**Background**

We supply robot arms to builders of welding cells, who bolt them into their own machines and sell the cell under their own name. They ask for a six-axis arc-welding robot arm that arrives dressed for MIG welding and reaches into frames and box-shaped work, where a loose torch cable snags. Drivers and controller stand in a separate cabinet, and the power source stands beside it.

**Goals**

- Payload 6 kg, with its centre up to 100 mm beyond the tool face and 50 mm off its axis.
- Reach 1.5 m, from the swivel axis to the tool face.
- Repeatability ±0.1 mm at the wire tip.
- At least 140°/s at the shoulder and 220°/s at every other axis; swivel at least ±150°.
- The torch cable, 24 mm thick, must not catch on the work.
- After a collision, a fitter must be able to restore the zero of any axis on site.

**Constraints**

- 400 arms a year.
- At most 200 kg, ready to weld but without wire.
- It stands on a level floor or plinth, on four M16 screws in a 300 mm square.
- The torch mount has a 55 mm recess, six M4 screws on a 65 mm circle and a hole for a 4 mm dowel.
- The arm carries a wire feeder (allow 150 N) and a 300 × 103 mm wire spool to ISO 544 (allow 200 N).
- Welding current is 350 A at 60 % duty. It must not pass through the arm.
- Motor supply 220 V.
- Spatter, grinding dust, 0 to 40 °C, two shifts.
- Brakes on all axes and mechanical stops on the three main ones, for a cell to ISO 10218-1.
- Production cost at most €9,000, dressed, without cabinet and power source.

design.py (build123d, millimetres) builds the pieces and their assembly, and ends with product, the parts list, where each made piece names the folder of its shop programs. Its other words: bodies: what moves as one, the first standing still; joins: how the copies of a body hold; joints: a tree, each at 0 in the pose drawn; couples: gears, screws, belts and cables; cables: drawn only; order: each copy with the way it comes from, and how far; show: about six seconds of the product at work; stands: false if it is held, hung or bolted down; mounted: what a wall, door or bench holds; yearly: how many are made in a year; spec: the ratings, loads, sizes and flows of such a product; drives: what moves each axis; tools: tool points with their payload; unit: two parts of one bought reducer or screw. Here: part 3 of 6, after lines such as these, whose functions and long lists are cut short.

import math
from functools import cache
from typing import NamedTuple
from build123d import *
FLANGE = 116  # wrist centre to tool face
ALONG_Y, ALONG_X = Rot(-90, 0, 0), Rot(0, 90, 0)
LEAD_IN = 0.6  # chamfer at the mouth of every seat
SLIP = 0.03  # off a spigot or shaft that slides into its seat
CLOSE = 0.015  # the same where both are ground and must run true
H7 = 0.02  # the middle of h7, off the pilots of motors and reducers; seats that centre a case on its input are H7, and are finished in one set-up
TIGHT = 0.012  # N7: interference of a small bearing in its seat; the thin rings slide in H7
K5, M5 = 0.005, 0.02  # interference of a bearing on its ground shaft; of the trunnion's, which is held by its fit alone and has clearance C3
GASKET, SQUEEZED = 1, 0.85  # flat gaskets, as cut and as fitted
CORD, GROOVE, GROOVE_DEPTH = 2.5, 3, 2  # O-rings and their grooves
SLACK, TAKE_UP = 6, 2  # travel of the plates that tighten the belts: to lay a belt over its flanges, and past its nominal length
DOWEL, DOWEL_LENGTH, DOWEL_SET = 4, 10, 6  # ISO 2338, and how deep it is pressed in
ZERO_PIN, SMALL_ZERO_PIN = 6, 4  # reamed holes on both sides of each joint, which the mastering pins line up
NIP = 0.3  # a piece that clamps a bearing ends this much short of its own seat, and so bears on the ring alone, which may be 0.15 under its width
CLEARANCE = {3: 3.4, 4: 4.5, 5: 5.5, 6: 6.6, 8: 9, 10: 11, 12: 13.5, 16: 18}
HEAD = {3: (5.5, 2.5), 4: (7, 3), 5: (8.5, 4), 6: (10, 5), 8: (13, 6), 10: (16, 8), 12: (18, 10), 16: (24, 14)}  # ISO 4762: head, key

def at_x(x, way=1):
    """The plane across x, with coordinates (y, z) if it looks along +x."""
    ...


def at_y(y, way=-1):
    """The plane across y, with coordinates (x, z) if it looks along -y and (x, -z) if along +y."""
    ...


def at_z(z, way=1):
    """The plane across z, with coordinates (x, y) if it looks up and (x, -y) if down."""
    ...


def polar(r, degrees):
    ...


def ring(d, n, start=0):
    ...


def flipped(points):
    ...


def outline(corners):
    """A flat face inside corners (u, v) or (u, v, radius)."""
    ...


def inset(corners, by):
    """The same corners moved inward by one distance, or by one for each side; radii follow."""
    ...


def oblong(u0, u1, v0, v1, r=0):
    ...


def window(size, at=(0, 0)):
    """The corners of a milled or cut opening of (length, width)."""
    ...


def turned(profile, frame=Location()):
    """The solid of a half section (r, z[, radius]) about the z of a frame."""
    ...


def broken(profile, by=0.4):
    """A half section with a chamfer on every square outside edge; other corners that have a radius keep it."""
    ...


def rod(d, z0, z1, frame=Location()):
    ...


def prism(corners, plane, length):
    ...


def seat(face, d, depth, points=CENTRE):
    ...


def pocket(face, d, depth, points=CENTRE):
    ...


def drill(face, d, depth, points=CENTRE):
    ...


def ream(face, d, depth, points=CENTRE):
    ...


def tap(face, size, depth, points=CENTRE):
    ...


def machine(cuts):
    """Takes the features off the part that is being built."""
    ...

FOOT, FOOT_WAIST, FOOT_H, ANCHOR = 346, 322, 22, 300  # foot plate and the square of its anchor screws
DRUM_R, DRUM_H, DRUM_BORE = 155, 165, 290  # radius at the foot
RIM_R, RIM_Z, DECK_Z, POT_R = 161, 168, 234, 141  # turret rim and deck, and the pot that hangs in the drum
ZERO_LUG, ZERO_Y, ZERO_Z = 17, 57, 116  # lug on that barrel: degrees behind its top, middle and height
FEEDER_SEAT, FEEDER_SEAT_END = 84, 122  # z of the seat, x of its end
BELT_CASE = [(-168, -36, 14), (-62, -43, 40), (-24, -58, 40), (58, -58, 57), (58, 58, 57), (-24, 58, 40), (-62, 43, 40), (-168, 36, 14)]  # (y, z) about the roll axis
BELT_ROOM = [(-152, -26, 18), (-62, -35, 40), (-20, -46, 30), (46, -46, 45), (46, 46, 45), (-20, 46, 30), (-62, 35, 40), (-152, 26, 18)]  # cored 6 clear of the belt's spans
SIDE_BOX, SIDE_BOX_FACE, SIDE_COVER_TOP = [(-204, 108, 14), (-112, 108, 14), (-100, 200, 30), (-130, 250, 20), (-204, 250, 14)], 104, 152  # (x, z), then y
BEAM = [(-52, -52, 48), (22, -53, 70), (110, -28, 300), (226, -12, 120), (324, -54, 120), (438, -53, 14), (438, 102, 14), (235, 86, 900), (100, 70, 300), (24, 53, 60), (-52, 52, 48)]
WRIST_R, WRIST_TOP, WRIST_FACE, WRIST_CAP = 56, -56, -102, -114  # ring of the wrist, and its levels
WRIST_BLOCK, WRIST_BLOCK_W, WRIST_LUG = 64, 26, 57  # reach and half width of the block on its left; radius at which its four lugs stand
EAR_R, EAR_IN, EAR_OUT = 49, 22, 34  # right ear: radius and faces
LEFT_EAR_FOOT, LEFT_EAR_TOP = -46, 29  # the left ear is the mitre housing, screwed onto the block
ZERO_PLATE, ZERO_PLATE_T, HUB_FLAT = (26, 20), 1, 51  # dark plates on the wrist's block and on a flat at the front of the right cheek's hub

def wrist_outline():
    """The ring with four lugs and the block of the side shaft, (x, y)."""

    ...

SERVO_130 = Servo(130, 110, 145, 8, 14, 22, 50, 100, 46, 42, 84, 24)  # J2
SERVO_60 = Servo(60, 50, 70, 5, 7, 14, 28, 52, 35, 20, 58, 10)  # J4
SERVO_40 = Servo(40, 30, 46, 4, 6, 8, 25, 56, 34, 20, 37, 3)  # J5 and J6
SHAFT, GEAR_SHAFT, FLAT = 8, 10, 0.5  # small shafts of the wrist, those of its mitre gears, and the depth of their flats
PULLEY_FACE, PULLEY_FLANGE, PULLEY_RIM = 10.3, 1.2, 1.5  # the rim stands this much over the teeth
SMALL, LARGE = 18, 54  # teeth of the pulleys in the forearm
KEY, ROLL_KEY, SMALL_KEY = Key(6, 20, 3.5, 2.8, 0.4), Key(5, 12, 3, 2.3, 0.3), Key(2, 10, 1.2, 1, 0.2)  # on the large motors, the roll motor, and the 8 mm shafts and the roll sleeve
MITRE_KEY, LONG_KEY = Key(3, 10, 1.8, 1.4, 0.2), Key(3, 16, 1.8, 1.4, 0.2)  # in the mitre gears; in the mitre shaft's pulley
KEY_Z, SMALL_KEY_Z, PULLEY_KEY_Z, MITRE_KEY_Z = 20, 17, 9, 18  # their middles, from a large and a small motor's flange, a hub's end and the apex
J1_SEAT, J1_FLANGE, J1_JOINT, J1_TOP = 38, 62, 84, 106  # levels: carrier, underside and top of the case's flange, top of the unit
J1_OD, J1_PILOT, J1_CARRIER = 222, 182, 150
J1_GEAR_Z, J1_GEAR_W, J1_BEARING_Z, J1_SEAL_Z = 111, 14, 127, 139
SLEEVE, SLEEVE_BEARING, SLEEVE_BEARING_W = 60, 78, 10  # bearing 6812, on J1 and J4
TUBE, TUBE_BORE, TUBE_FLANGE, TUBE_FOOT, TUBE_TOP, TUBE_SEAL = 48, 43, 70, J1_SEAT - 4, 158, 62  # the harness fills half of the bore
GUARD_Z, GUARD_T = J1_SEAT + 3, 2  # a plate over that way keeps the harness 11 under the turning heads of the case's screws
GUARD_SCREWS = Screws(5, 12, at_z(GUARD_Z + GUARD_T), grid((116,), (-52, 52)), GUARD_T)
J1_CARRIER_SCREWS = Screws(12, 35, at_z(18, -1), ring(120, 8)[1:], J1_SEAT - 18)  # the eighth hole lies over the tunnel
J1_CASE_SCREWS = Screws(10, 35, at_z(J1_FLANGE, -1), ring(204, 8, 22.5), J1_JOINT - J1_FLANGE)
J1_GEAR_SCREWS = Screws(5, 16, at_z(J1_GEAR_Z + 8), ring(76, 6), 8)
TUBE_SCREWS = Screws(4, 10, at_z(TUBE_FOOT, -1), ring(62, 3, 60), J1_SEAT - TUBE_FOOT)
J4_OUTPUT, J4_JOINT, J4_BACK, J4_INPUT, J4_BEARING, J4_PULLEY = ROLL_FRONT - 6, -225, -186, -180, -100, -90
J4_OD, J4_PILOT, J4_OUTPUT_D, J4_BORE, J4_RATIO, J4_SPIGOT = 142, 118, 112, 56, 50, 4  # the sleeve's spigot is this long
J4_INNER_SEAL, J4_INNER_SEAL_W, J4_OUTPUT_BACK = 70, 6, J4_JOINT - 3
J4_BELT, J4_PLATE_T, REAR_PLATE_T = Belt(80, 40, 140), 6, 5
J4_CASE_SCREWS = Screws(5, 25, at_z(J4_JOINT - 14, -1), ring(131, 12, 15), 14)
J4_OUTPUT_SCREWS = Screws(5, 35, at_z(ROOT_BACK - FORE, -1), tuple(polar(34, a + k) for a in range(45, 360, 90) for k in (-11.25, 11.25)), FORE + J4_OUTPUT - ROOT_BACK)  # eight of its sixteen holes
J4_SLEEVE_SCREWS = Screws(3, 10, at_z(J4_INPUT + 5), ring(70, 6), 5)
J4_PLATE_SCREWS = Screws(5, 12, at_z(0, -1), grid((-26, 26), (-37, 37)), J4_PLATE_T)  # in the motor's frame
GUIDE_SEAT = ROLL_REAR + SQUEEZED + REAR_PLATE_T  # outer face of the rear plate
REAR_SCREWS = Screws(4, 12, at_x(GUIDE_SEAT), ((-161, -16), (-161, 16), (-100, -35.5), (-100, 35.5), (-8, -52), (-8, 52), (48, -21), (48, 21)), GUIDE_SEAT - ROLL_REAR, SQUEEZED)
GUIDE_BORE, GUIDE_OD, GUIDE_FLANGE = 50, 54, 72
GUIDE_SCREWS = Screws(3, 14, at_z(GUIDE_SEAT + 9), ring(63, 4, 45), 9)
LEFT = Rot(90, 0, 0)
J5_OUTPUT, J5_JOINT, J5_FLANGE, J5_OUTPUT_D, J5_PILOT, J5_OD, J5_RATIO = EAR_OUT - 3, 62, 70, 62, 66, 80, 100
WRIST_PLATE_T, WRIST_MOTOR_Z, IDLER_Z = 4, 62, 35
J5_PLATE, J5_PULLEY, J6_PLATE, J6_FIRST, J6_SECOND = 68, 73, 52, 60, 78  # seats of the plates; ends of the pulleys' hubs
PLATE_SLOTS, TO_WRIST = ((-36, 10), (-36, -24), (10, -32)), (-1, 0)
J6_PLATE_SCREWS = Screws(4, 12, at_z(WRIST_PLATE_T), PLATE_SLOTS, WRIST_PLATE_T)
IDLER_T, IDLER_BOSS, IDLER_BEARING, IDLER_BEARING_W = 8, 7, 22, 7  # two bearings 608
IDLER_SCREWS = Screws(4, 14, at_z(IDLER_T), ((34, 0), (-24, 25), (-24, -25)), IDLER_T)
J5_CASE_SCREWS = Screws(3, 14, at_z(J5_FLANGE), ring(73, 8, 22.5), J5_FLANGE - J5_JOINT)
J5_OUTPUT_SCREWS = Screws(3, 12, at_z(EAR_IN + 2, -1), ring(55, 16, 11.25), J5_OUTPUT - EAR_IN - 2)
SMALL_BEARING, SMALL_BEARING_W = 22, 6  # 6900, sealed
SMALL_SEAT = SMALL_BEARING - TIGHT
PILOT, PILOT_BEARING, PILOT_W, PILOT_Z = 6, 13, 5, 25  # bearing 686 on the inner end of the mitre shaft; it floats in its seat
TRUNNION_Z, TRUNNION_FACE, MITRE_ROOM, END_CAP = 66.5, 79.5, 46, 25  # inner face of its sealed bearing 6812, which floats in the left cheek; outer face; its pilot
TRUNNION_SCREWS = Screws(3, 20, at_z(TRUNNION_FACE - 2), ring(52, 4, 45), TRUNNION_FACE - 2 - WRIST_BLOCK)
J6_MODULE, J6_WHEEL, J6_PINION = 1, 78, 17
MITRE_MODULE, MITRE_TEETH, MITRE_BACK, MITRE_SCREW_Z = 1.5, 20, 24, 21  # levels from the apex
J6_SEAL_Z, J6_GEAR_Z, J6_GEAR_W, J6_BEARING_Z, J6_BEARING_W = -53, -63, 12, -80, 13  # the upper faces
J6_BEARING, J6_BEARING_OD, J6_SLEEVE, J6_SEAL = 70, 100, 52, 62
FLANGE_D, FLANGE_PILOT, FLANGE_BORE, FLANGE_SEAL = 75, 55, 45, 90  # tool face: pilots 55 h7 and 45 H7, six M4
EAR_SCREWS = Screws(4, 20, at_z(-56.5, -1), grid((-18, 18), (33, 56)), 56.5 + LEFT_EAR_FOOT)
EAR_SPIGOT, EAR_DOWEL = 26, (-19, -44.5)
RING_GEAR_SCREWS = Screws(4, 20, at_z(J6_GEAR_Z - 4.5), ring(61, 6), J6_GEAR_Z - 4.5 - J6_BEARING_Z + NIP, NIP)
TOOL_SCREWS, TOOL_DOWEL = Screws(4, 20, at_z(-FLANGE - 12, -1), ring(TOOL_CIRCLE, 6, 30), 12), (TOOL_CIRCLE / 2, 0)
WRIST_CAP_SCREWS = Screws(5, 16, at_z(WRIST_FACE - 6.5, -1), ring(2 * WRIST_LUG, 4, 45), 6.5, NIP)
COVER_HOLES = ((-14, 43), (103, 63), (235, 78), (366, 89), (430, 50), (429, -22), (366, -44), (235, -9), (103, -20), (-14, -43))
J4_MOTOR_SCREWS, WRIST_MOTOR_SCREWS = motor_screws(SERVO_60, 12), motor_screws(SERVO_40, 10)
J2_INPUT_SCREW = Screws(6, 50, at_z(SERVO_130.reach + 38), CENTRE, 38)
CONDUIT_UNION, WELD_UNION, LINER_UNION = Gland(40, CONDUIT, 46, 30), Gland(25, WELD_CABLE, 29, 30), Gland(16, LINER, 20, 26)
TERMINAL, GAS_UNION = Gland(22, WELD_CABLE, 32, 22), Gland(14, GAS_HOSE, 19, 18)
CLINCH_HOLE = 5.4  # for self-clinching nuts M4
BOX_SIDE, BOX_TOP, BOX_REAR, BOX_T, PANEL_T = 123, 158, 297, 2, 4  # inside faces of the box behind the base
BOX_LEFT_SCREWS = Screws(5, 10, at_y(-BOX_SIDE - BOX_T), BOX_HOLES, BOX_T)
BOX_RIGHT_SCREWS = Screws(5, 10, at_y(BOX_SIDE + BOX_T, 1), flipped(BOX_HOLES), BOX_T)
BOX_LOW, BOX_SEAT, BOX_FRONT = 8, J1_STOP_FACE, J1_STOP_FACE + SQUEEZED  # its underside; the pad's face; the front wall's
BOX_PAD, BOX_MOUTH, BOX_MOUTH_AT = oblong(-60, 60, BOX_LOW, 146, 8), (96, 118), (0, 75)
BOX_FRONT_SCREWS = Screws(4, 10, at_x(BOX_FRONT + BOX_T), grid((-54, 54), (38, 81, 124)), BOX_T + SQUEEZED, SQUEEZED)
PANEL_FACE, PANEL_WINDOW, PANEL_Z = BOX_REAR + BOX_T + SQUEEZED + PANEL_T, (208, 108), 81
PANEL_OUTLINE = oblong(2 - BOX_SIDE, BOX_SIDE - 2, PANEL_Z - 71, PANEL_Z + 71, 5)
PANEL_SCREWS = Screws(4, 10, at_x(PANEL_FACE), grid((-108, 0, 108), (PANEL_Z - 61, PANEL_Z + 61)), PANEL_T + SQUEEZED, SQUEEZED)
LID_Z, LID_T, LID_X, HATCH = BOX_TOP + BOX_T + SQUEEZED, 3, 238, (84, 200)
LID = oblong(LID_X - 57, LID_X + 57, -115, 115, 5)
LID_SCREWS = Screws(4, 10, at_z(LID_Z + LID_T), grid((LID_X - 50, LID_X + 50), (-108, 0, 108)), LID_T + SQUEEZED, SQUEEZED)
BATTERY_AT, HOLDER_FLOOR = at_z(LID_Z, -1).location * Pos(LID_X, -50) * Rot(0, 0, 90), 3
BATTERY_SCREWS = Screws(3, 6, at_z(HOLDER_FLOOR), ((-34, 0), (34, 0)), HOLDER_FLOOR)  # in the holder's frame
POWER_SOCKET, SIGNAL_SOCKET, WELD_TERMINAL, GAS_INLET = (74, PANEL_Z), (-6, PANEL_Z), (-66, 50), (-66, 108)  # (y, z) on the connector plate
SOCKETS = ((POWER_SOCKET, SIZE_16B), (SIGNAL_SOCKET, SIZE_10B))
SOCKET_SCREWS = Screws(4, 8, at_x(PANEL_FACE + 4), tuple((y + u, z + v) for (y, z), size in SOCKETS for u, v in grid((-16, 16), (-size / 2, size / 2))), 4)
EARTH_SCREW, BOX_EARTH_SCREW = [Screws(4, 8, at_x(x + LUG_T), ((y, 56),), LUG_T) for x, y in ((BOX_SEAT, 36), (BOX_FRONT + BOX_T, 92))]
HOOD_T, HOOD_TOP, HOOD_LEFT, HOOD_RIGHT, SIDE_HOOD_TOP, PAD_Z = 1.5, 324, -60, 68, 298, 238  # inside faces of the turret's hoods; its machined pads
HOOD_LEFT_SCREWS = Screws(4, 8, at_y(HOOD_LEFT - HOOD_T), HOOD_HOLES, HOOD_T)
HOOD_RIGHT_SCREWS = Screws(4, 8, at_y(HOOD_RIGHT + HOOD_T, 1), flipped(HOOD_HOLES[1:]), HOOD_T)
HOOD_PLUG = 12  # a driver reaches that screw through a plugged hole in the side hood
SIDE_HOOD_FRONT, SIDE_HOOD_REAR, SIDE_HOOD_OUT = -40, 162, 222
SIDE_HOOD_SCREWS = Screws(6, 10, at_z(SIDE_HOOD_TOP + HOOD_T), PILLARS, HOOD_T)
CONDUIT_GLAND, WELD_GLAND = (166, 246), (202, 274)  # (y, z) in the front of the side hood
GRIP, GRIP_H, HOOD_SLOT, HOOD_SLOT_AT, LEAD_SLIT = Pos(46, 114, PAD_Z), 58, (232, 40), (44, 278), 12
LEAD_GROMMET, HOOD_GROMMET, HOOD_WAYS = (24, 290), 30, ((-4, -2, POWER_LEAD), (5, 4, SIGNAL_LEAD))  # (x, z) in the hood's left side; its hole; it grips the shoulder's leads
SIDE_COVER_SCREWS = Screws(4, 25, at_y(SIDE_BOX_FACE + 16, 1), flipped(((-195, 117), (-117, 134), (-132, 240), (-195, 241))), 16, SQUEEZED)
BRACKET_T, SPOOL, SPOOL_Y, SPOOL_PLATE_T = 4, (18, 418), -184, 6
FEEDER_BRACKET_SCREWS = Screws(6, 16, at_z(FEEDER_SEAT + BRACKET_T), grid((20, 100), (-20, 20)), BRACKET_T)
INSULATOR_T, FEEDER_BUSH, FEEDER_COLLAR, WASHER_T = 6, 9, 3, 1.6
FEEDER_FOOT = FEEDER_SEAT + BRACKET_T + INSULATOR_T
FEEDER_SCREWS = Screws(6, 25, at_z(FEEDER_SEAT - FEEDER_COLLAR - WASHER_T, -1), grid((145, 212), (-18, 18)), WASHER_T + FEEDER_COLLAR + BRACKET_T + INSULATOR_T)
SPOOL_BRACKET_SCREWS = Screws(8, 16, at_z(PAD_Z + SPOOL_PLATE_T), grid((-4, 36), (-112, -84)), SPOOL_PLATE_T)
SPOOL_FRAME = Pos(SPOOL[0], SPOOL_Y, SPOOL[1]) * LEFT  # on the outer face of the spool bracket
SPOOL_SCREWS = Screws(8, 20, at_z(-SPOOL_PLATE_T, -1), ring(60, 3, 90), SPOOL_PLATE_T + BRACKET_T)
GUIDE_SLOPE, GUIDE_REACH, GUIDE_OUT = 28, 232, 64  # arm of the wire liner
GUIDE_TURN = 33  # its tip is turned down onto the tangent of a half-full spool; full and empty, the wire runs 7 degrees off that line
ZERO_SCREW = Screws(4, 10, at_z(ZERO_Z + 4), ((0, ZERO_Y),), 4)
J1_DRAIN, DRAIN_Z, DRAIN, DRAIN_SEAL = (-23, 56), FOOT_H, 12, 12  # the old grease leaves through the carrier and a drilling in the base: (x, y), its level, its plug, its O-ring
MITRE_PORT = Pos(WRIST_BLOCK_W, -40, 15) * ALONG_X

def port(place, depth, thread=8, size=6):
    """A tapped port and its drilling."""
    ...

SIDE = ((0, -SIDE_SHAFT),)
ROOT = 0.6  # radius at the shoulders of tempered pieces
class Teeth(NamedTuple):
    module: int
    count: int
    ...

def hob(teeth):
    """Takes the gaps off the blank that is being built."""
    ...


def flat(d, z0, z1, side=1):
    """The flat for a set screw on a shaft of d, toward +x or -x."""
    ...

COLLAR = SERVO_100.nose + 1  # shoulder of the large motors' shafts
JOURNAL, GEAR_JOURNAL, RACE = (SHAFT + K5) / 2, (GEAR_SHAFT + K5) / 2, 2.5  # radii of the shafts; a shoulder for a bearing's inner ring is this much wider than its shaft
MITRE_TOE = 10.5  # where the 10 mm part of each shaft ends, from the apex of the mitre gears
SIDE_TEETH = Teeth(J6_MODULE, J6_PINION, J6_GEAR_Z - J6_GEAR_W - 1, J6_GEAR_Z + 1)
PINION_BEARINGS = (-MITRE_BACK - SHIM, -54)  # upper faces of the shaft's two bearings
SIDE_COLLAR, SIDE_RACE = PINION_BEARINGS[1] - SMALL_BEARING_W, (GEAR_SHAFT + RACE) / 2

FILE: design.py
PINION_SHAFT = broken([(0, SIDE_TEETH.low), (SIDE_TEETH.tip, SIDE_TEETH.low), (SIDE_TEETH.tip, SIDE_TEETH.high), (SIDE_RACE, SIDE_TEETH.high, ROOT), (SIDE_RACE, SIDE_COLLAR), (GEAR_JOURNAL, SIDE_COLLAR), (GEAR_JOURNAL, -MITRE_TOE), (0, -MITRE_TOE)], 0.3)
PINION_SHAFT_CUTS = {"flat": [flat(GEAR_SHAFT, -MITRE_SCREW_Z - 2.8, -MITRE_SCREW_Z + 3.2, -1)], "key": [MITRE_KEY.seat(2 * GEAR_JOURNAL, -MITRE_KEY_Z)]}


def make_pinion_shaft():
    with BuildPart() as shaft:
        add(turned(PINION_SHAFT))
        hob(SIDE_TEETH)
        machine(sum(PINION_SHAFT_CUTS.values(), []))
    return shaft.part


MITRE_BEARING, TRUNNION_NOSE, TRUNNION_COLLAR = J6_SECOND - SMALL_BEARING_W, WRIST_BLOCK - 2.5, TRUNNION_Z + SLEEVE_BEARING_W  # inner faces
TRUNNION_PROFILE = broken([
    (19, TRUNNION_NOSE), ((MITRE_ROOM - SLIP) / 2, TRUNNION_NOSE), ((MITRE_ROOM - SLIP) / 2, WRIST_BLOCK), ((SLEEVE + M5) / 2, WRIST_BLOCK), ((SLEEVE + M5) / 2, TRUNNION_COLLAR), (32, TRUNNION_COLLAR), (32, TRUNNION_FACE),
    (9.8, TRUNNION_FACE), (9.8, J6_SECOND), (SMALL_SEAT / 2, J6_SECOND), (SMALL_SEAT / 2, WRIST_BLOCK + 3.5), (19, WRIST_BLOCK + 3.5),
], 0.3)
TRUNNION_CUTS = [TRUNNION_SCREWS.sunk(2), TRUNNION_SCREWS.through()]


def make_trunnion():
    with BuildPart() as trunnion:
        add(turned(TRUNNION_PROFILE))
        machine(TRUNNION_CUTS)
    return trunnion.part


RING_TEETH, RING_SPIGOT = Teeth(J6_MODULE, J6_WHEEL, J6_GEAR_Z - J6_GEAR_W, J6_GEAR_Z), 50
RING_GEAR = broken([
    (FLANGE_BORE / 2, J6_BEARING_Z - 3), ((RING_SPIGOT - SLIP) / 2, J6_BEARING_Z - 3), ((RING_SPIGOT - SLIP) / 2, J6_BEARING_Z), (FLANGE_D / 2, J6_BEARING_Z), (FLANGE_D / 2, RING_TEETH.low, ROOT),
    (RING_TEETH.tip, RING_TEETH.low), (RING_TEETH.tip, J6_GEAR_Z), (J6_SLEEVE / 2, J6_GEAR_Z, ROOT), (J6_SLEEVE / 2, J6_SEAL_Z + 2), (FLANGE_BORE / 2, J6_SEAL_Z + 2),
])
RING_GEAR_CUTS = [RING_GEAR_SCREWS.sunk(4.5), RING_GEAR_SCREWS.through()]


def make_ring_gear():
    with BuildPart() as gear:
        add(turned(RING_GEAR))
        hob(RING_TEETH)
        machine(RING_GEAR_CUTS)
    return gear.part


J6_BEARING_FOOT, BUSH_FOOT = J6_BEARING_Z - J6_BEARING_W, J6_BEARING_Z - 5.3
TOOL_FLANGE = broken([
    (FLANGE_BORE / 2, -FLANGE - 3), (FLANGE_PILOT / 2, -FLANGE - 3), (FLANGE_PILOT / 2, -FLANGE), (FLANGE_D / 2, -FLANGE), (FLANGE_D / 2, J6_BEARING_FOOT), (J6_BEARING / 2, J6_BEARING_FOOT),
    (J6_BEARING / 2, J6_BEARING_Z - NIP), (RING_SPIGOT / 2, J6_BEARING_Z - NIP), (RING_SPIGOT / 2, BUSH_FOOT), (FLANGE_BORE / 2, BUSH_FOOT),
], 0.5)
TOOL_FLANGE_CUTS = [RING_GEAR_SCREWS.tapped(), TOOL_SCREWS.tapped(10), ream(at_z(-FLANGE, -1), DOWEL, DOWEL_SET, flipped([TOOL_DOWEL]))]


def make_tool_flange():
    with BuildPart() as flange:
        add(turned(TOOL_FLANGE))
        machine(TOOL_FLANGE_CUTS)
    return flange.part


BUSH_BORE, BUSH_OD, BUSH_COLLAR, BUSH_TOP = 40, FLANGE_BORE - 0.3, RING_SPIGOT - 0.4, J6_SEAL_Z + 5
WRIST_BUSH = broken([(BUSH_BORE / 2, BUSH_FOOT), (BUSH_COLLAR / 2, BUSH_FOOT), (BUSH_COLLAR / 2, BUSH_FOOT + 2), (BUSH_OD / 2, BUSH_FOOT + 2), (BUSH_OD / 2, BUSH_TOP), (BUSH_OD / 2 - 0.9, BUSH_TOP), (BUSH_BORE / 2, BUSH_TOP - 4)], 0.3)


def make_wrist_bush():
    """Keeps the torch cable off the ring gear; its collar lies between gear and flange."""
    with BuildPart() as bush:
        add(turned(WRIST_BUSH))
    return bush.part


# ---------------------------------------------------------------- milled pieces
SEAL_W, CAP_RIM, CAP_O_RING = 8, WRIST_FACE - NIP, J6_BEARING_FOOT - 4.5  # the cap's spigot clamps the bearing; its rim stays clear of the housing, and the O-ring seals
WRIST_CAP_CUTS = {
    "top": [pocket(at_z(J6_BEARING_FOOT), FLANGE_SEAL - 2, J6_BEARING_FOOT - WRIST_CAP)],
    "under": [seat(at_z(WRIST_CAP, -1), FLANGE_SEAL, SEAL_W), WRIST_CAP_SCREWS.sunk(5.5), WRIST_CAP_SCREWS.through(), ream(at_z(WRIST_CAP, -1), SMALL_ZERO_PIN, 8, ((0, 55),))],
}


def make_wrist_cap():
    with BuildPart() as cap:
        with BuildSketch(at_z(WRIST_CAP)):
            add(outline(wrist_outline()))
        extrude(amount=CAP_RIM - WRIST_CAP, dir=(0, 0, 1))
        with BuildSketch(at_z(CAP_RIM)):
            Circle((J6_BEARING_OD - SLIP) / 2)
        extrude(amount=J6_BEARING_FOOT - CAP_RIM)
        chamfer(cap.edges().sort_by(Axis.Z)[-1], LEAD_IN)
        pilot_groove(J6_BEARING_OD, CAP_O_RING)
        machine(sum(WRIST_CAP_CUTS.values(), []))
    return cap.part


MITRE_HOUSING = oblong(-WRIST_BLOCK_W, WRIST_BLOCK_W, -WRIST_BLOCK, -EAR_IN, 4)
MITRE_FLOOR = PILOT_Z + PILOT_W + 0.5  # of the gears' room
MITRE_HOUSING_CUTS = {
    "foot": [
        seat(at_z(SIDE_COLLAR, -1), SMALL_SEAT, SMALL_BEARING_W, flipped(SIDE)), drill(at_z(PINION_BEARINGS[1], -1), 19.5, 25, flipped(SIDE)),
        EAR_SCREWS.tapped(), ream(at_z(LEFT_EAR_FOOT, -1), DOWEL + SLIP, DOWEL_SET, flipped([EAR_DOWEL])),
    ],
    "top": [seat(at_z(LEFT_EAR_TOP), END_CAP, LEFT_EAR_TOP - PINION_BEARINGS[0], SIDE), seat(at_z(PINION_BEARINGS[0]), SMALL_SEAT, SMALL_BEARING_W, SIDE)],
    "left": [seat(at_y(-WRIST_BLOCK), MITRE_ROOM, WRIST_BLOCK - MITRE_FLOOR), seat(at_y(-MITRE_FLOOR), PILOT_BEARING, PILOT_W + 1), TRUNNION_SCREWS.on(LEFT).tapped()],
    "port": port(MITRE_PORT, 12, 7),
}


def make_mitre_housing():
    """The wrist's left ear. It is built up aside and goes on after the right ear's screws are tight."""
    with BuildPart() as housing:
        with BuildSketch(at_z(LEFT_EAR_FOOT)):
            add(outline(MITRE_HOUSING))
        extrude(amount=LEFT_EAR_TOP - LEFT_EAR_FOOT, dir=(0, 0, 1))
        with BuildSketch(at_z(LEFT_EAR_FOOT)), Locations(*SIDE):
            Circle((EAR_SPIGOT - CLOSE) / 2)
        extrude(amount=SIDE_COLLAR - LEFT_EAR_FOOT)
        chamfer(housing.edges().sort_by(Axis.Z)[0], 0.4)
        machine(sum(MITRE_HOUSING_CUTS.values(), []))
    return housing.part


IDLER_SEAT, IDLER_BOSS_D = [(47, -9, 7), (47, 9, 7), (-17, 33, 8), (-34, 33, 7), (-34, -33, 7), (-17, -33, 8)], 28
IDLER_SEAT_CUTS = {
    "boss": [seat(at_z(-IDLER_BOSS, -1), IDLER_BEARING - TIGHT, IDLER_BEARING_W), drill(at_z(IDLER_BEARING_W - IDLER_BOSS, -1), IDLER_BEARING - 2.5, 1)],
    "face": [seat(at_z(IDLER_T), IDLER_BEARING - TIGHT, IDLER_BEARING_W), IDLER_SCREWS.slots(TO_WRIST)],
}


def make_idler_seat():
    with BuildPart() as idler:
        with BuildSketch():
            add(outline(IDLER_SEAT))
        extrude(amount=IDLER_T, dir=(0, 0, 1))
        with BuildSketch():
            Circle(IDLER_BOSS_D / 2)
        extrude(amount=-IDLER_BOSS)
        machine(sum(IDLER_SEAT_CUTS.values(), []))
    return idler.part


ZERO_BLOCK, ZERO_BLOCK_H = oblong(-13, 13, ZERO_Y - 8, ZERO_Y + 8, 2), 10
ZERO_BLOCK_CUTS = [ZERO_SCREW.sunk(ZERO_BLOCK_H - ZERO_SCREW.grip), ZERO_SCREW.through()]


def make_zero_block():
    """The mark by which the shoulder is brought up to its zero pin hole, in the lug under it."""
    with BuildPart() as block:
        with BuildSketch(at_z(ZERO_Z)):
            add(outline(ZERO_BLOCK))
        extrude(amount=ZERO_BLOCK_H, dir=(0, 0, 1))
        machine(ZERO_BLOCK_CUTS)
    return block.part


INSULATOR = oblong(114, 234, -31, 31, 5)
INSULATOR_CUTS = [drill(at_z(FEEDER_FOOT), FEEDER_BUSH + 0.3, INSULATOR_T, FEEDER_SCREWS.points)]


def make_feeder_insulator():
    """Routed and drilled, since a charred edge would carry the welding voltage."""
    with BuildPart() as plate:
        with BuildSketch(at_z(FEEDER_FOOT)):
            add(outline(INSULATOR))
        extrude(amount=INSULATOR_T, dir=(0, 0, -1))
        machine(INSULATOR_CUTS)
    return plate.part


# ---------------------------------------------------------------- plates and bent sheet
class Leaf(NamedTuple):
    """A flat of a sheet. A flap hangs on the x axis of its hinge, lies toward +y and is folded up by its angle."""

    corners: list
    flaps: tuple = ()
    hinge: Location = Location()
    angle: float = 90

    @property
    def span(self):
        ends = [c[0] for c in self.corners if c[1] == 0]
        return min(ends), max(ends)


class Sheet(NamedTuple):
    t: float
    radius: float
    plane: Plane
    leaf: Leaf
    cuts: list

    def folded(self, flap):
        """From a flap's hinge to the flap."""
        rise = self.t + self.radius
        return Pos(0, 0, rise) * Rot(flap.angle, 0, 0) * Pos(0, 0, -rise)


def hinge(x, y, heading):
    """An edge through (x, y) whose flap lies toward that heading."""
    return Pos(x, y) * Rot(0, 0, heading - 90)


def mirrored(corners):
    return [(-u, *rest) for u, *rest in corners]


def bent(sheet):
    with BuildPart() as piece:
        leaves = [(sheet.plane.location, sheet.leaf)]
        for frame, leaf in leaves:
            add(prism(leaf.corners, Plane(frame), sheet.t))
            for flap in leaf.flaps:
                edge = Plane.XZ * outline(oblong(*flap.span, 0, sheet.t))
                add(Solid.revolve(edge, flap.angle, Axis((0, 0, sheet.t + sheet.radius), (1, 0, 0))).moved(frame * flap.hinge))
                leaves.append((frame * flap.hinge * sheet.folded(flap), flap))
        machine(sheet.cuts)
    return piece.part


def hanging(top, corners):
    """Corners (u, z) of a flap that hangs down from the level top."""
    return [(u, top - z, *rest) for u, z, *rest in corners]


def base_box():
    """Top and sides; they run on to the drum, and are screwed to its ribs."""
    front, rear, side, top, roof = 100, BOX_REAR + BOX_T, BOX_SIDE - BOX_T, BOX_TOP - BOX_T, at_z(BOX_TOP + BOX_T)
    wall = hanging(top, [(front, top), (rear, top), (rear, BOX_LOW, 2 * BOX_T), (BOX_FRONT, BOX_LOW), (BOX_FRONT, FOOT_H + 2, 2), (front, FOOT_H + 2, 3)])
    flaps = (Leaf(wall, (), hinge(0, side, 90)), Leaf(mirrored(wall), (), hinge(0, -side, -90)))
    cuts = [pocket(roof, 2 * DRUM_R - 1, BOX_T), pocket(roof, HATCH, BOX_T, ((LID_X, 0),)), drill(roof, CLINCH_HOLE, BOX_T, LID_SCREWS.points), BOX_LEFT_SCREWS.through(), BOX_RIGHT_SCREWS.through()]
    return Sheet(BOX_T, BOX_T, at_z(BOX_TOP + BOX_T, -1), Leaf(oblong(front, rear, -side, side), flaps), cuts)


def make_base_box():
    return bent(base_box())


def box_wall(low, high):
    """It fits between the sides, and into the bends under the top."""
    return [(-BOX_SIDE, low), (BOX_SIDE, low), (BOX_SIDE, high, BOX_T), (-BOX_SIDE, high, BOX_T)]


def box_floor():
    """Floor and rear wall"""
    bend, face = BOX_REAR - BOX_T, at_x(BOX_REAR + BOX_T)
    rear = Leaf(box_wall(0, BOX_TOP - BOX_LOW - 2 * BOX_T), (), hinge(bend, 0, 0))
    cuts = [pocket(face, PANEL_WINDOW, BOX_T, ((0, PANEL_Z),)), drill(face, CLINCH_HOLE, BOX_T, PANEL_SCREWS.points)]
    return Sheet(BOX_T, BOX_T, at_z(BOX_LOW), Leaf(oblong(BOX_FRONT + BOX_T, bend, -BOX_SIDE, BOX_SIDE), (rear,)), cuts)


def make_box_floor():
    return bent(box_floor())


def box_front():
    face = at_x(BOX_FRONT + BOX_T)
    cuts = [pocket(face, BOX_MOUTH, BOX_T, (BOX_MOUTH_AT,)), BOX_FRONT_SCREWS.through(), drill(face, CLINCH_HOLE, BOX_T, BOX_EARTH_SCREW.points)]
    return Sheet(BOX_T, 0, at_x(BOX_FRONT), Leaf(box_wall(BOX_LOW, BOX_TOP)), cuts)


def make_box_front():
    return bent(box_front())


def box_lid():
    return Sheet(LID_T, 0, at_z(LID_Z), Leaf(LID), [LID_SCREWS.through(), BATTERY_SCREWS.on(BATTERY_AT).tapped(LID_T)])


def make_box_lid():
    return bent(box_lid())


def connector_plate():
    face = at_x(PANEL_FACE)
    cuts = [
        PANEL_SCREWS.through(), *[pocket(face, (35, size - 21), PANEL_T, (at,)) for at, size in SOCKETS], pocket(face, TERMINAL.thread + 0.3, PANEL_T, (WELD_TERMINAL,)), pocket(face, GAS_UNION.thread + 0.3, PANEL_T, (GAS_INLET,)),
        SOCKET_SCREWS.tapped(PANEL_T),
    ]
    return Sheet(PANEL_T, 0, face.offset(-PANEL_T), Leaf(PANEL_OUTLINE), cuts)


def make_connector_plate():
    return bent(connector_plate())


def harness_guard():
    """It lies on the base's boss and on two pillars, round the reducer's carrier"""
    corners = [(58, -61, 3), (128, -61, 8), (128, 61, 8), (58, 61, 3)]
    return Sheet(GUARD_T, 0, at_z(GUARD_Z), Leaf(corners), [pocket(GUARD_SCREWS.face, J1_CARRIER + 3, GUARD_T), GUARD_SCREWS.through()])


def make_harness_guard():
    return bent(harness_guard())


def motor_hood():
    """Over the swivel motor; its sides follow the neck and the deck."""
    front, ridge, slope, run, low, top = -39, 150, 15, 90, 200, HOOD_TOP - HOOD_T
    left, right, (reach, drop) = -HOOD_LEFT - HOOD_T, HOOD_RIGHT - HOOD_T, polar(run, slope)
    wall = hanging(top, [(front, top), (ridge, top), (ridge + reach, top - drop), (ridge + reach, low, 4), (150, low, 4), (136, DECK_Z + 2, 8), (102, DECK_Z + 2, 4), (98, PAD_Z + 5, 4), (21, PAD_Z + 5, 3)])
    back = Leaf(oblong(-left, right, 0, round(top - drop - low)), (), hinge(0, run, 90), 90 - slope)
    flaps = (Leaf(oblong(-left, right, 0, run), (back,), hinge(ridge, 0, 0), slope), Leaf(wall, (), hinge(0, left, 90)), Leaf(mirrored(wall), (), hinge(0, -right, -90)))
    cuts = [
        HOOD_LEFT_SCREWS.through(), HOOD_RIGHT_SCREWS.through(), pocket(HOOD_RIGHT_SCREWS.face, HOOD_SLOT, HOOD_T, flipped([HOOD_SLOT_AT])),
        pocket(HOOD_LEFT_SCREWS.face, HOOD_GROMMET, HOOD_T, (LEAD_GROMMET,)), pocket(HOOD_LEFT_SCREWS.face, (60, LEAD_SLIT), HOOD_T, ((LEAD_GROMMET[0] - 30, LEAD_GROMMET[1]),)),
    ]
    return Sheet(HOOD_T, HOOD_T, at_z(HOOD_TOP + HOOD_T, -1), Leaf(oblong(front, ridge, -right, left), flaps), cuts)


def make_motor_hood():
    return bent(motor_hood())


def side_hood():
    """Over the harness's clamp and loops on the right of the turret."""
    front, rear, inner, outer, top, low = SIDE_HOOD_FRONT + HOOD_T, SIDE_HOOD_REAR - HOOD_T, HOOD_RIGHT + 4, SIDE_HOOD_OUT - HOOD_T, SIDE_HOOD_TOP - HOOD_T, 205
    face = hanging(top, [(inner, top), (outer, top), (outer, low, 3), (147, low, 3), (133, DECK_Z + 2, 8), (inner, DECK_Z + 2, 3)])
    flaps = (Leaf(oblong(-rear, -front, 0, top - low), (), hinge(0, -outer, -90)), Leaf(mirrored(face), (), hinge(front, 0, 180)), Leaf(oblong(inner, outer, 0, top - low), (), hinge(rear, 0, 0)))
    cuts = [
        SIDE_HOOD_SCREWS.through(), pocket(at_y(SIDE_HOOD_OUT + HOOD_T, 1), HOOD_PLUG, HOOD_T, HOOD_RIGHT_SCREWS.points),
        *[pocket(at_x(SIDE_HOOD_FRONT), gland.thread + 0.3, HOOD_T, (place,)) for gland, place in ((CONDUIT_UNION, CONDUIT_GLAND), (WELD_UNION, WELD_GLAND))],
    ]
    return Sheet(HOOD_T, HOOD_T, at_z(SIDE_HOOD_TOP + HOOD_T, -1), Leaf(oblong(front, rear, -outer, -inner), flaps), cuts)


def make_side_hood():
    return bent(side_hood())


def rear_plate():
    cuts = [pocket(at_x(GUIDE_SEAT), GUIDE_OD + 0.3, REAR_PLATE_T), REAR_SCREWS.through(), GUIDE_SCREWS.on(ALONG_X).tapped(REAR_PLATE_T)]
    return Sheet(REAR_PLATE_T, 0, at_x(GUIDE_SEAT - REAR_PLATE_T), Leaf(BELT_CASE), cuts)


def make_rear_plate():
    return bent(rear_plate())


def roll_motor_plate():
    """It needs little travel, since the belt slides onto the plain rim of the roll pulley."""
    cuts = [pocket(at_z(J4_PLATE_T), SERVO_60.pilot + 0.3, J4_PLATE_T), J4_PLATE_SCREWS.slots((0, -1), TAKE_UP), J4_MOTOR_SCREWS.tapped(J4_PLATE_T)]
    return Sheet(J4_PLATE_T, 0, Plane.XY, Leaf(oblong(-34, 34, -46, 46, 6)), cuts)


def make_roll_motor_plate():
    return bent(roll_motor_plate())


def wrist_motor_plate():
    """Both wrist motors have the same plate, one of them turned over."""
    cuts = [pocket(at_z(WRIST_PLATE_T), SERVO_40.pilot + 0.3, WRIST_PLATE_T), J6_PLATE_SCREWS.slots(TO_WRIST), WRIST_MOTOR_SCREWS.tapped(WRIST_PLATE_T)]
    corners = [(22, 21, 5), (-21, 21, 4), (-26, 17, 4), (-45, 17, 5), (-45, -31, 5), (-4, -39, 5), (22, -39, 5)]
    return Sheet(WRIST_PLATE_T, 0, Plane.XY, Leaf(corners), cuts)


def make_wrist_motor_plate():
    return bent(wrist_motor_plate())


def feeder_bracket():
    front, rear, tip, half, high = -60, 240, 290, 32, 18
    rib = [(front, 0), (rear, 0), (tip, high - 6, 2), (tip, high, 2), (front, high, 3)]
    flaps = (Leaf(rib, (), hinge(0, half, 90)), Leaf(mirrored(rib), (), hinge(0, -half, -90)))
    return Sheet(BRACKET_T, BRACKET_T, at_z(FEEDER_SEAT), Leaf(oblong(front, rear, -half, half), flaps), [FEEDER_BRACKET_SCREWS.through(), drill(at_z(FEEDER_SEAT, -1), FEEDER_BUSH + 0.3, BRACKET_T, FEEDER_SCREWS.points)])


def make_feeder_bracket():
    return bent(feeder_bracket())


def zero_plate():
    return Sheet(ZERO_PLATE_T, 0, Plane.XY, Leaf(oblong(-ZERO_PLATE[0] / 2, ZERO_PLATE[0] / 2, -ZERO_PLATE[1] / 2, ZERO_PLATE[1] / 2, 1.5)), [])


def make_zero_plate():
    return bent(zero_plate())


def spool_bracket():
    radius, foot, head = 8, 38, 54
    bend, top = SPOOL_Y + SPOOL_PLATE_T + radius, SPOOL[1] + head - PAD_Z - SPOOL_PLATE_T - radius
    upright = Leaf([(-foot, 0), (foot, 0), (head + 4, top, head - 2), (-head - 4, top, head - 2)], (), hinge(SPOOL[0], bend, -90))
    base = [(SPOOL[0] - foot, bend), (SPOOL[0] + foot, bend), (SPOOL[0] + foot, -72, 8), (SPOOL[0] - foot, -72, 8)]
    return Sheet(SPOOL_PLATE_T, radius, at_z(PAD_Z), Leaf(base, (upright,)), [SPOOL_BRACKET_SCREWS.through(), SPOOL_SCREWS.on(SPOOL_FRAME).through()])


def make_spool_bracket():
    return bent(spool_bracket())


GUIDE_TIP = Pos(GUIDE_REACH, 0) * Rot(0, 0, -GUIDE_TURN)  # on the guide arm
LINER_GUIDE = GUIDE_TIP * Pos(0, 0, 2 * BRACKET_T + GUIDE_OUT) * ALONG_X


def guide_arm():
    bend, hub, half = -2 * BRACKET_T, 46, 18

    def at_tip(x, y):
        return tuple((GUIDE_TIP * Pos(x, y)).position)[:2]

    ear = Leaf([(-half, 0), (half, 0), (half, GUIDE_OUT + half, half - 1), (-half, GUIDE_OUT + half, half - 1)], (), GUIDE_TIP * hinge(bend, 0, 0))
    corners = [(-hub, -hub - 5, hub - 2), at_tip(bend, -half), at_tip(bend, half), (*at_tip(bend - 44, half), 20), (-hub, hub + 5, hub - 2)]
    cuts = [SPOOL_SCREWS.on(Rot(0, 0, -GUIDE_SLOPE)).through(), pocket(Plane(LINER_GUIDE), LINER_UNION.thread + 0.3, BRACKET_T)]
    return Sheet(BRACKET_T, BRACKET_T, Plane.XY, Leaf(corners, (ear,)), cuts)


def make_guide_arm():
    return bent(guide_arm())


# ---------------------------------------------------------------- gaskets
class Gasket(NamedTuple):
    """Its outline, its window, and the places of its M4 screws."""

    corners: list
    window: list
    holes: tuple


FOREARM_GASKET = Gasket(BEAM, inset(BEAM, 17), COVER_HOLES)
REAR_GASKET = Gasket(BELT_CASE, BELT_ROOM, REAR_SCREWS.points)
ELBOW_GASKET = Gasket(SIDE_BOX, inset(SIDE_BOX, 15), flipped(SIDE_COVER_SCREWS.points))
BOX_GASKET = Gasket(BOX_PAD, window(BOX_MOUTH, BOX_MOUTH_AT), BOX_FRONT_SCREWS.points)

PANEL_GASKET = Gasket(PANEL_OUTLINE, window(PANEL_WINDOW, (0, PANEL_Z)), PANEL_SCREWS.points)
LID_GASKET = Gasket(LID, window(HATCH, (LID_X, 0)), LID_SCREWS.points)


def cut_gasket(gasket):
    with BuildPart() as piece:
        with BuildSketch():
            add(outline(gasket.corners))
            add(outline(gasket.window), mode=Mode.SUBTRACT)
            with Locations(*gasket.holes):
                Circle(CLEARANCE[4] / 2, mode=Mode.SUBTRACT)
        extrude(amount=GASKET, dir=(0, 0, 1))
    return piece.part


def make_forearm_gasket():
    return cut_gasket(FOREARM_GASKET)


def make_rear_gasket():
    return cut_gasket(REAR_GASKET)


def make_elbow_gasket():
    return cut_gasket(ELBOW_GASKET)


def make_box_gasket():
    return cut_gasket(BOX_GASKET)


def make_plate_gasket():
    return cut_gasket(PANEL_GASKET)


def make_lid_gasket():
    return cut_gasket(LID_GASKET)


# ---------------------------------------------------------------- bought parts
@cache
def make_screw(size, length):
    """ISO 4762."""
    (head, key), r = HEAD[size], size / 2
    with BuildPart() as screw:
        add(turned([(0, -length), (0.76 * r, -length), (r, 0.24 * r - length), (r, 0), (head / 2, 0), (head / 2, 0.9 * size), (head / 2 - 0.1 * size, size), (0, size)]))
        with BuildSketch(at_z(size)):
            RegularPolygon(key / 2, 6, major_radius=False)
        extrude(amount=-0.55 * size, mode=Mode.SUBTRACT)
    return screw.part


SET_SCREW = 4


def make_set_screw():
    """ISO 4026 M3, fitted with thread locker; it holds a keyed hub along its shaft."""
    with BuildPart() as screw:
        add(turned([(0, -SET_SCREW), (1.15, -SET_SCREW), (1.5, 0.35 - SET_SCREW), (1.5, 0), (0, 0)]))
        with BuildSketch():
            RegularPolygon(0.75, 6, major_radius=False)
        extrude(amount=-1.6, mode=Mode.SUBTRACT)
    return screw.part


def make_ring(bore, outside, width):
    """A washer, or one ring of a bearing."""
    with BuildPart() as part:
        with BuildSketch():
            Circle(outside / 2)
            Circle(bore / 2, mode=Mode.SUBTRACT)
        extrude(amount=width)
    return part.part


def make_snap_ring(snap):
    with BuildPart() as part:
        with BuildSketch():
            Circle(max(snap.groove, snap.edge) / 2)
            Circle(min(snap.groove, snap.edge) / 2, mode=Mode.SUBTRACT)
            with Locations((snap.groove / 2, 0)):
                Rectangle(12, 6, mode=Mode.SUBTRACT)
        extrude(amount=snap.t)
    return part.part


def bearing_rings(bore, outside, width, race):
    return make_ring(bore, race, width), make_ring(race + 0.4, outside, width)


def make_thin_ring(inner):
    """One ring of a thin section bearing; its row of balls is a ridge on the inner ring, and holds the outer ring along the axis."""
    race, ball, c, w = SLEEVE / 2 + 3 + 0.2 * (not inner), 2, SLEEVE_BEARING_W / 2, SLEEVE_BEARING_W
    fit = (SLEEVE if inner else SLEEVE_BEARING) / 2
    with BuildPart() as part:
        add(turned([(fit, 0), (race, 0), (race, c - ball), (race + ball, c), (race, c + ball), (race, w), (fit, w)]))
    return part.part


def make_roller_ring(inner):
    """One ring of the crossed roller bearing; its row of rollers is a ridge on the inner ring."""
    p, h, c, w = 42.1, 3.46, J6_BEARING_W / 2, J6_BEARING_W
    if inner:
        profile = [(J6_BEARING / 2 + 0.65, 0), (p - 0.25, 0), (p - 0.25, c - h), (p, c - h), (p + h, c), (p, c + h), (p - 0.25, c + h), (p - 0.25, w), (J6_BEARING / 2 + 0.65, w), (J6_BEARING / 2, w - 0.65), (J6_BEARING / 2, 0.65)]
    else:
        r = J6_BEARING_OD / 2
        profile = [(p + 0.25, 0), (r - 0.65, 0), (r, 0.65), (r, c - 0.26), (r - 0.4, c - 0.26), (r - 0.4, c + 0.26), (r, c + 0.26), (r, w - 0.65), (r - 0.65, w), (p + 0.25, w), (p + 0.25, c + h), (p + 0.25 + h, c), (p + 0.25, c - h)]
    with BuildPart() as part:
        add(turned(profile))
    return part.part


def make_dowel():
    with BuildPart() as dowel:
        add(turned(broken(oblong(0, DOWEL / 2, 0, DOWEL_LENGTH))))
    return dowel.part


def make_insulating_bush(size, sleeve, length, collar, t):
    """Its collar lies on z = 0, and its sleeve goes down the hole."""
    with BuildPart() as bush:
        add(turned([(size / 2 + 0.1, -length), (sleeve / 2, -length), (sleeve / 2, 0), (collar / 2, 0), (collar / 2, t), (size / 2 + 0.1, t)]))
    return bush.part


def make_clinch_nut():
    with BuildPart() as nut:
        add(turned([(2, -0.9), (CLINCH_HOLE / 2, -0.9), (CLINCH_HOLE / 2, 0), (3.95, 0), (3.95, 2), (2, 2)]))
    return nut.part


def make_key(key):
    with BuildPart() as part:
        with BuildSketch():
            SlotOverall(key.length, key.width)
        extrude(amount=key.width)
        chamfer(part.faces().sort_by(Axis.Z)[0].edges() + part.faces().sort_by(Axis.Z)[-1].edges(), key.edge)
    return part.part


def make_o_ring(bore):
    with BuildPart() as part:
        Torus((bore + CORD) / 2, CORD / 2)
    return part.part


def groove(low, high, z):
    """For an O-ring, between two diameters."""
    add(make_ring(low, high, GROOVE).moved(Pos(0, 0, z - GROOVE / 2)), mode=Mode.SUBTRACT)


def pilot_groove(pilot, z):
    groove(pilot - 2 * GROOVE_DEPTH, pilot + 2, z)


def make_shaft_seal(bore, outside, width):
    """The air side lies on z = 0."""
    r, case = bore / 2, outside / 2
    with BuildPart() as seal:
        add(turned([(r + 1, 0), (case, 0), (case, width - 0.6), (case - 0.4, width), (case - 1.3, width), (case - 1.3, 1.6), (r + 2.2, 1.6), (r + 2.2, width - 1.5), (r, width - 1.5), (r, width - 3)]))
    return seal.part


def servo_section(servo, corner):
    half = servo.frame / 2
    return [(x * c - y * s, x * s + y * c, 2) for c, s in ((1, 0), (0, 1), (-1, 0), (0, -1)) for x, y in ((half, half - corner), (half - corner, half))]


def servo_case(servo, top, length, less=0):
    """A length of the motor's case, with its corners cut away for the screws."""
    with BuildPart() as case:
        with BuildSketch(at_z(top)):
            add(outline(inset(servo_section(servo, servo.frame * (0.27 if servo.frame >= 100 else 0.17)), less)))
            with Locations(*servo.holes):
                Circle(HEAD[servo.screw][0] / 2 + 1, mode=Mode.SUBTRACT)
        extrude(amount=length, dir=(0, 0, -1))
    return case.part


def servo_plug(servo, at):
    """A keyed socket with its plug, where a lead ends."""
    d, (x, _, z) = min(0.62 * servo.cap, 26), at
    return turned([(0, servo.cap_d / 2 - 4), (d / 2, servo.cap_d / 2 - 4), (d / 2, x - 0.4 * servo.plug), (0.42 * d, x - 0.4 * servo.plug), (0.36 * d, x), (0, x)], Pos(0, 0, z) * ALONG_X)


TIE_BOLT, TIE_BOLTS, TIE_CHANNEL = 5, ring(118, 4, 45), 12  # they hold the shoulder motor's stator together; their heads lie in channels of its brake


def make_stator(servo):
    r = (servo.pilot - H7) / 2
    with BuildPart() as stator:
        add(prism(servo_section(servo, servo.frame * 0.1), at_z(-servo.flange), servo.flange))
        add(servo_case(servo, -servo.flange, servo.stator - servo.flange))
        add(turned(broken([(0, 0), (r, 0), (r, servo.nose), (0, servo.nose)], 0.3)))
        if servo.nose > GROOVE:
            pilot_groove(servo.pilot, servo.nose / 2)
        add([rod(servo.shaft + 5.1, -servo.flange - 1, servo.nose), rod(servo.frame / 2 + 1, -servo.stator, -servo.flange - 1)], mode=Mode.SUBTRACT)
        machine([drill(Plane.XY, CLEARANCE[servo.screw], servo.flange, servo.holes)])
        if servo == SERVO_130:
            (head, key), end = HEAD[TIE_BOLT], -servo.stator - TIE_BOLT
            add([rod(head, end, -servo.stator, Pos(*p)) for p in TIE_BOLTS])
            with BuildSketch(at_z(end)):
                with Locations(*TIE_BOLTS):
                    RegularPolygon(key / 2, 6, major_radius=False)
            extrude(amount=TIE_BOLT / 2, mode=Mode.SUBTRACT)
    return stator.part


def rotor_cuts(servo):
    if servo.nose > GROOVE:
        return [KEY.seat(servo.shaft, KEY_Z), tap(at_z(servo.reach), 6, 16)]
    return [flat(servo.shaft, servo.nose + 2, servo.reach + 12), (SMALL_KEY if servo.shaft == SHAFT else ROLL_KEY).seat(servo.shaft, SMALL_KEY_Z, -1)]


def make_rotor(servo):
    r, drum, front, rear, end = servo.shaft / 2, servo.frame / 4, -servo.flange - 1.1, 0.1 - servo.stator, -servo.stator - servo.brake - servo.cap / 2
    with BuildPart() as rotor:
        add(turned([(0, end), (r, end), (r, rear), (drum, rear), (drum, front), (r + 2.5, front), (r + 2.5, servo.nose + 1), (r, servo.nose + 1), (r, servo.reach - 0.5), (r - 0.5, servo.reach), (0, servo.reach)]))
        machine(rotor_cuts(servo))
    return rotor.part


def make_brake(servo):
    with BuildPart() as brake:
        if servo.frame >= 100:  # round, with fine cooling fins and the heads of its four screws
            end = -servo.stator - servo.brake
            add(turned([(0, -servo.stator), (servo.frame / 2 - 3, -servo.stator), (servo.frame / 2 - 3, end, 4), (0, end)]))
            with BuildSketch(at_z(-servo.stator - 3)):
                with PolarLocations(servo.frame / 2 - 3, 48, 3.75):
                    Rectangle(5, 3)
            extrude(amount=14 - servo.brake, mode=Mode.SUBTRACT)
            add([rod(8, end - 4, end, Pos(*p)) for p in ring(servo.frame - 24, 4, 60) if math.hypot(*p) - 4 > servo.cap_d / 2])
            if servo == SERVO_130:
                add([rod(TIE_CHANNEL, end, -servo.stator, Pos(*p)) for p in TIE_BOLTS], mode=Mode.SUBTRACT)
        else:
            add(servo_case(servo, -servo.stator, servo.brake))
            if servo.frame >= 60:  # heads of the screws in its sides
                add([rod(4, 0, servo.frame / 2 + 1.5, Rot(0, 0, a) * Pos(0, side * servo.frame / 4, 8 - servo.stator - servo.brake) * ALONG_X) for a in (90, 180, 270) for side in (-1, 1)])
        add(servo_plug(servo, servo.power))
        add(rod(servo.shaft + 0.1, -servo.stator - servo.brake, -servo.stator), mode=Mode.SUBTRACT)
    return brake.part


def make_encoder(servo):
    top, r = -servo.stator - servo.brake, servo.cap_d / 2
    end = top - servo.cap
    with BuildPart() as encoder:
        if servo.frame != 80:
            add(turned([(0, top), (r, top), (r - 1, end, 5), (0, end)]))
            if servo.frame >= 100:  # the cap's flange and its four screws
                add([rod(2 * r + 14, top - 4, top), *[rod(5.5, top - 7, top, Pos(*p)) for p in ring(2 * r + 7, 4, 22.5)]])
        else:
            add(servo_case(servo, top, servo.cap - 4, 0.5))
            add(turned([(0, end + 4), (r - 2, end + 4), (r - 3, end, 2), (0, end)]))
        add(servo_plug(servo, servo.signal))
        add(rod(servo.shaft + 1, top - servo.cap / 2 - 1, top), mode=Mode.SUBTRACT)
    return encoder.part


def main_balls(r):
    """The lower row of the swivel's main bearing is a ridge on the carrier, in a groove of the case."""
    return [(r, J1_SEAT + 12), (r + 4, J1_SEAT + 16), (r, J1_SEAT + 20)]


def make_swivel_case():
    r = (J1_PILOT - H7) / 2
    with BuildPart() as case:
        add(turned(broken([(75.1, J1_SEAT + 8), (r, J1_SEAT + 8), (r, J1_FLANGE), (J1_OD / 2, J1_FLANGE), (J1_OD / 2, J1_JOINT), (r, J1_JOINT), (r, J1_TOP), (70, J1_TOP), (70, J1_TOP - 5), (75.1, J1_TOP - 5), *main_balls(75.1)[::-1]], 0.8)))
        pilot_groove(J1_PILOT, J1_JOINT + 6)
        machine([J1_CASE_SCREWS.through()])
    return case.part


SWIVEL_CARRIER_CUTS, TUBE_O_RING = [J1_CARRIER_SCREWS.tapped(), TUBE_SCREWS.tapped(), drill(at_z(J1_TOP), 8, J1_TOP - J1_SEAT, (J1_DRAIN,))], J1_SEAT + 15


def make_swivel_carrier():
    r, top = (J1_CARRIER - H7) / 2, J1_TOP - 5.1
    with BuildPart() as carrier:
        add(turned(broken([(TUBE / 2, J1_SEAT), (r, J1_SEAT), *main_balls(r), (r, top), (44, top), (44, 95), (30.05, 95), (30.05, 60), (TUBE / 2, 60)], 0.8)))
        groove(TUBE - 2, TUBE + 2 * GROOVE_DEPTH, TUBE_O_RING)
        machine(SWIVEL_CARRIER_CUTS)
    return carrier.part


def make_swivel_sleeve():
    r, bore = SLEEVE / 2, TUBE / 2 + 1
    with BuildPart() as sleeve:
        add(turned(broken([(bore, 60.1), (r, 60.1), (r, 96), (43, 96), (43, J1_GEAR_Z), (r + K5, J1_GEAR_Z), (r + K5, J1_BEARING_Z + SLEEVE_BEARING_W), (bore, J1_BEARING_Z + SLEEVE_BEARING_W)])))
        machine([J1_GEAR_SCREWS.tapped()])
    return sleeve.part


def make_cycloid_case(unit, screws):
    r, bore = (unit.pilot - H7) / 2, unit.output_d / 2 + 0.05
    with BuildPart() as case:
        add(turned(broken([(bore - 6, unit.back), (r, unit.back), (r, unit.joint), (unit.od / 2, unit.joint), (unit.od / 2, unit.flange), (r - 1, unit.flange), (r - 1, unit.output - 6), (bore, unit.output - 6), (bore, unit.back + 5), (bore - 6, unit.back + 5)], 1)))
        pilot_groove(unit.pilot, unit.joint - 6)
        machine([screws.through()])
    return case.part


def make_cycloid_output(unit, screws):
    r, back, step = (unit.output_d - H7) / 2, unit.back + 5.1, unit.motor + unit.servo.reach + 9
    with BuildPart() as output:
        add(turned(broken([(unit.hub / 2 + 1, back), (r, back), (r, unit.output), (13, unit.output), (13, step), (unit.hub / 2 + 1, step)], 0.8)))
        machine([screws.tapped(), drill(at_z(unit.output), 8, unit.output - back, (unit.vent,))])
    return output.part


def make_input_gear(unit):
    """It comes with the reducer and is bored for the motor; in the motor's frame."""
    servo = unit.servo
    end = servo.reach + J2_INPUT_SCREW.grip
    with BuildPart() as gear:
        add(turned(broken([(servo.shaft / 2, COLLAR), (unit.hub / 2, COLLAR), (unit.hub / 2, servo.reach + 8), (10, servo.reach + 8), (10, end - 14), (12, end - 14), (12, end), (3.3, end), (3.3, servo.reach + 0.5), (servo.shaft / 2, servo.reach + 0.5)])))
        add(KEY.way(servo.shaft, COLLAR, servo.reach), mode=Mode.SUBTRACT)
    return gear.part


def make_roll_case():
    r, face = (J4_PILOT - H7) / 2, J4_JOINT - J4_CASE_SCREWS.grip
    with BuildPart() as case:
        add(turned(broken([(56.1, face), (J4_OD / 2, face), (J4_OD / 2, J4_JOINT), (r, J4_JOINT), (r, J4_BACK), (46, J4_BACK), (46, J4_BACK - 5), (50, J4_BACK - 5), (50, J4_OUTPUT_BACK + 0.1), (56.1, J4_OUTPUT_BACK + 0.1)], 0.6)))
        pilot_groove(J4_PILOT, J4_JOINT + 6)
        machine([J4_CASE_SCREWS.through()])
    return case.part


J4_INNER_SEAL_Z = J4_OUTPUT_BACK - J4_INNER_SEAL_W


def make_roll_output():
    r, seal = (J4_OUTPUT_D - H7) / 2, J4_INNER_SEAL / 2
    with BuildPart() as output:
        add(turned(broken([
            (J4_BORE / 2, J4_OUTPUT), (r, J4_OUTPUT), (r, J4_OUTPUT_BACK), (seal, J4_OUTPUT_BACK), (seal, J4_INNER_SEAL_Z), (SLEEVE / 2 + 1, J4_INNER_SEAL_Z), (SLEEVE / 2 + 1, J4_INNER_SEAL_Z - 2), (J4_BORE / 2, J4_INNER_SEAL_Z - 2),
        ], 0.4)))
        machine([J4_OUTPUT_SCREWS.tapped()])
    return output.part


def make_roll_generator():
    """It runs 1 clear of the case and the output, both ways; its nose is the track of the reducer's seal."""
    nose, hub = J4_INNER_SEAL_Z - 1, J4_OUTPUT_BACK + 1
    with BuildPart() as generator:
        add(turned([
            (J4_BORE / 2, nose), (SLEEVE / 2, nose), (SLEEVE / 2, hub), (33, hub), (33, J4_BACK - 22), (49, J4_BACK - 22), (49, J4_BACK - 6), (38, J4_BACK - 6), (38, J4_INPUT),
            (SLEEVE / 2, J4_INPUT), (SLEEVE / 2, J4_INPUT - J4_SPIGOT - 0.5), (J4_BORE / 2, J4_INPUT - J4_SPIGOT - 0.5),
        ]))
        machine([J4_SLEEVE_SCREWS.tapped()])
    return generator.part


def make_bend_case():
    r = (J5_PILOT - SLIP) / 2
    with BuildPart() as case:
        add(turned(broken([(26.05, J5_OUTPUT + 11.1), (r, J5_OUTPUT + 11.1), (r, J5_JOINT), (J5_OD / 2, J5_JOINT), (J5_OD / 2, J5_FLANGE), (SHAFT / 2 + 0.05, J5_FLANGE), (SHAFT / 2 + 0.05, J5_FLANGE - 5), (26.05, J5_FLANGE - 5)])))
        machine([J5_CASE_SCREWS.through()])
    return case.part


def make_bend_output():
    r = (J5_OUTPUT_D - SLIP) / 2
    with BuildPart() as output:
        add(turned(broken([(0, J5_OUTPUT), (r, J5_OUTPUT), (r, J5_OUTPUT + 11), (26, J5_OUTPUT + 11), (26, J5_JOINT), (22, J5_JOINT), (22, J5_OUTPUT + 18), (0, J5_OUTPUT + 18)])))
        machine([J5_OUTPUT_SCREWS.tapped()])
    return output.part


def make_bend_generator():
    with BuildPart() as generator:
        add(turned([(0, J5_JOINT - 8), (21.5, J5_JOINT - 8), (21.5, J5_FLANGE - 5.1), (SHAFT / 2, J5_FLANGE - 5.1), (SHAFT / 2, J5_PULLEY + 18), (0, J5_PULLEY + 18)]))
        machine([flat(SHAFT, J5_PULLEY, J5_PULLEY + 6), SMALL_KEY.seat(SHAFT, J5_PULLEY + PULLEY_KEY_Z, -1)])
    return generator.part


def set_screw_hole(bore, hub, z):
    return tap(at_x(hub / 2), 3, (hub - bore) / 2, ((0, z),))


def set_screw_place(bore, z):
    return Pos(bore / 2 - FLAT + SET_SCREW, 0, z) * ALONG_X


PULLEYS = {  # teeth, bore, hub, key, rim
    "Small pulley": (SMALL, SHAFT, 15, SMALL_KEY, PULLEY_RIM), "Large pulley": (LARGE, SHAFT, 18, SMALL_KEY, PULLEY_RIM), "Mitre pulley": (LARGE, GEAR_SHAFT, 18, LONG_KEY, PULLEY_RIM),
    "Roll motor pulley": (J4_BELT.second, SERVO_60.shaft, 24, ROLL_KEY, PULLEY_RIM), "Roll pulley": (J4_BELT.first, SLEEVE, 70, SMALL_KEY, -1.5),
}
LAND = 0.38  # from the pitch line to the tips of a pulley's teeth
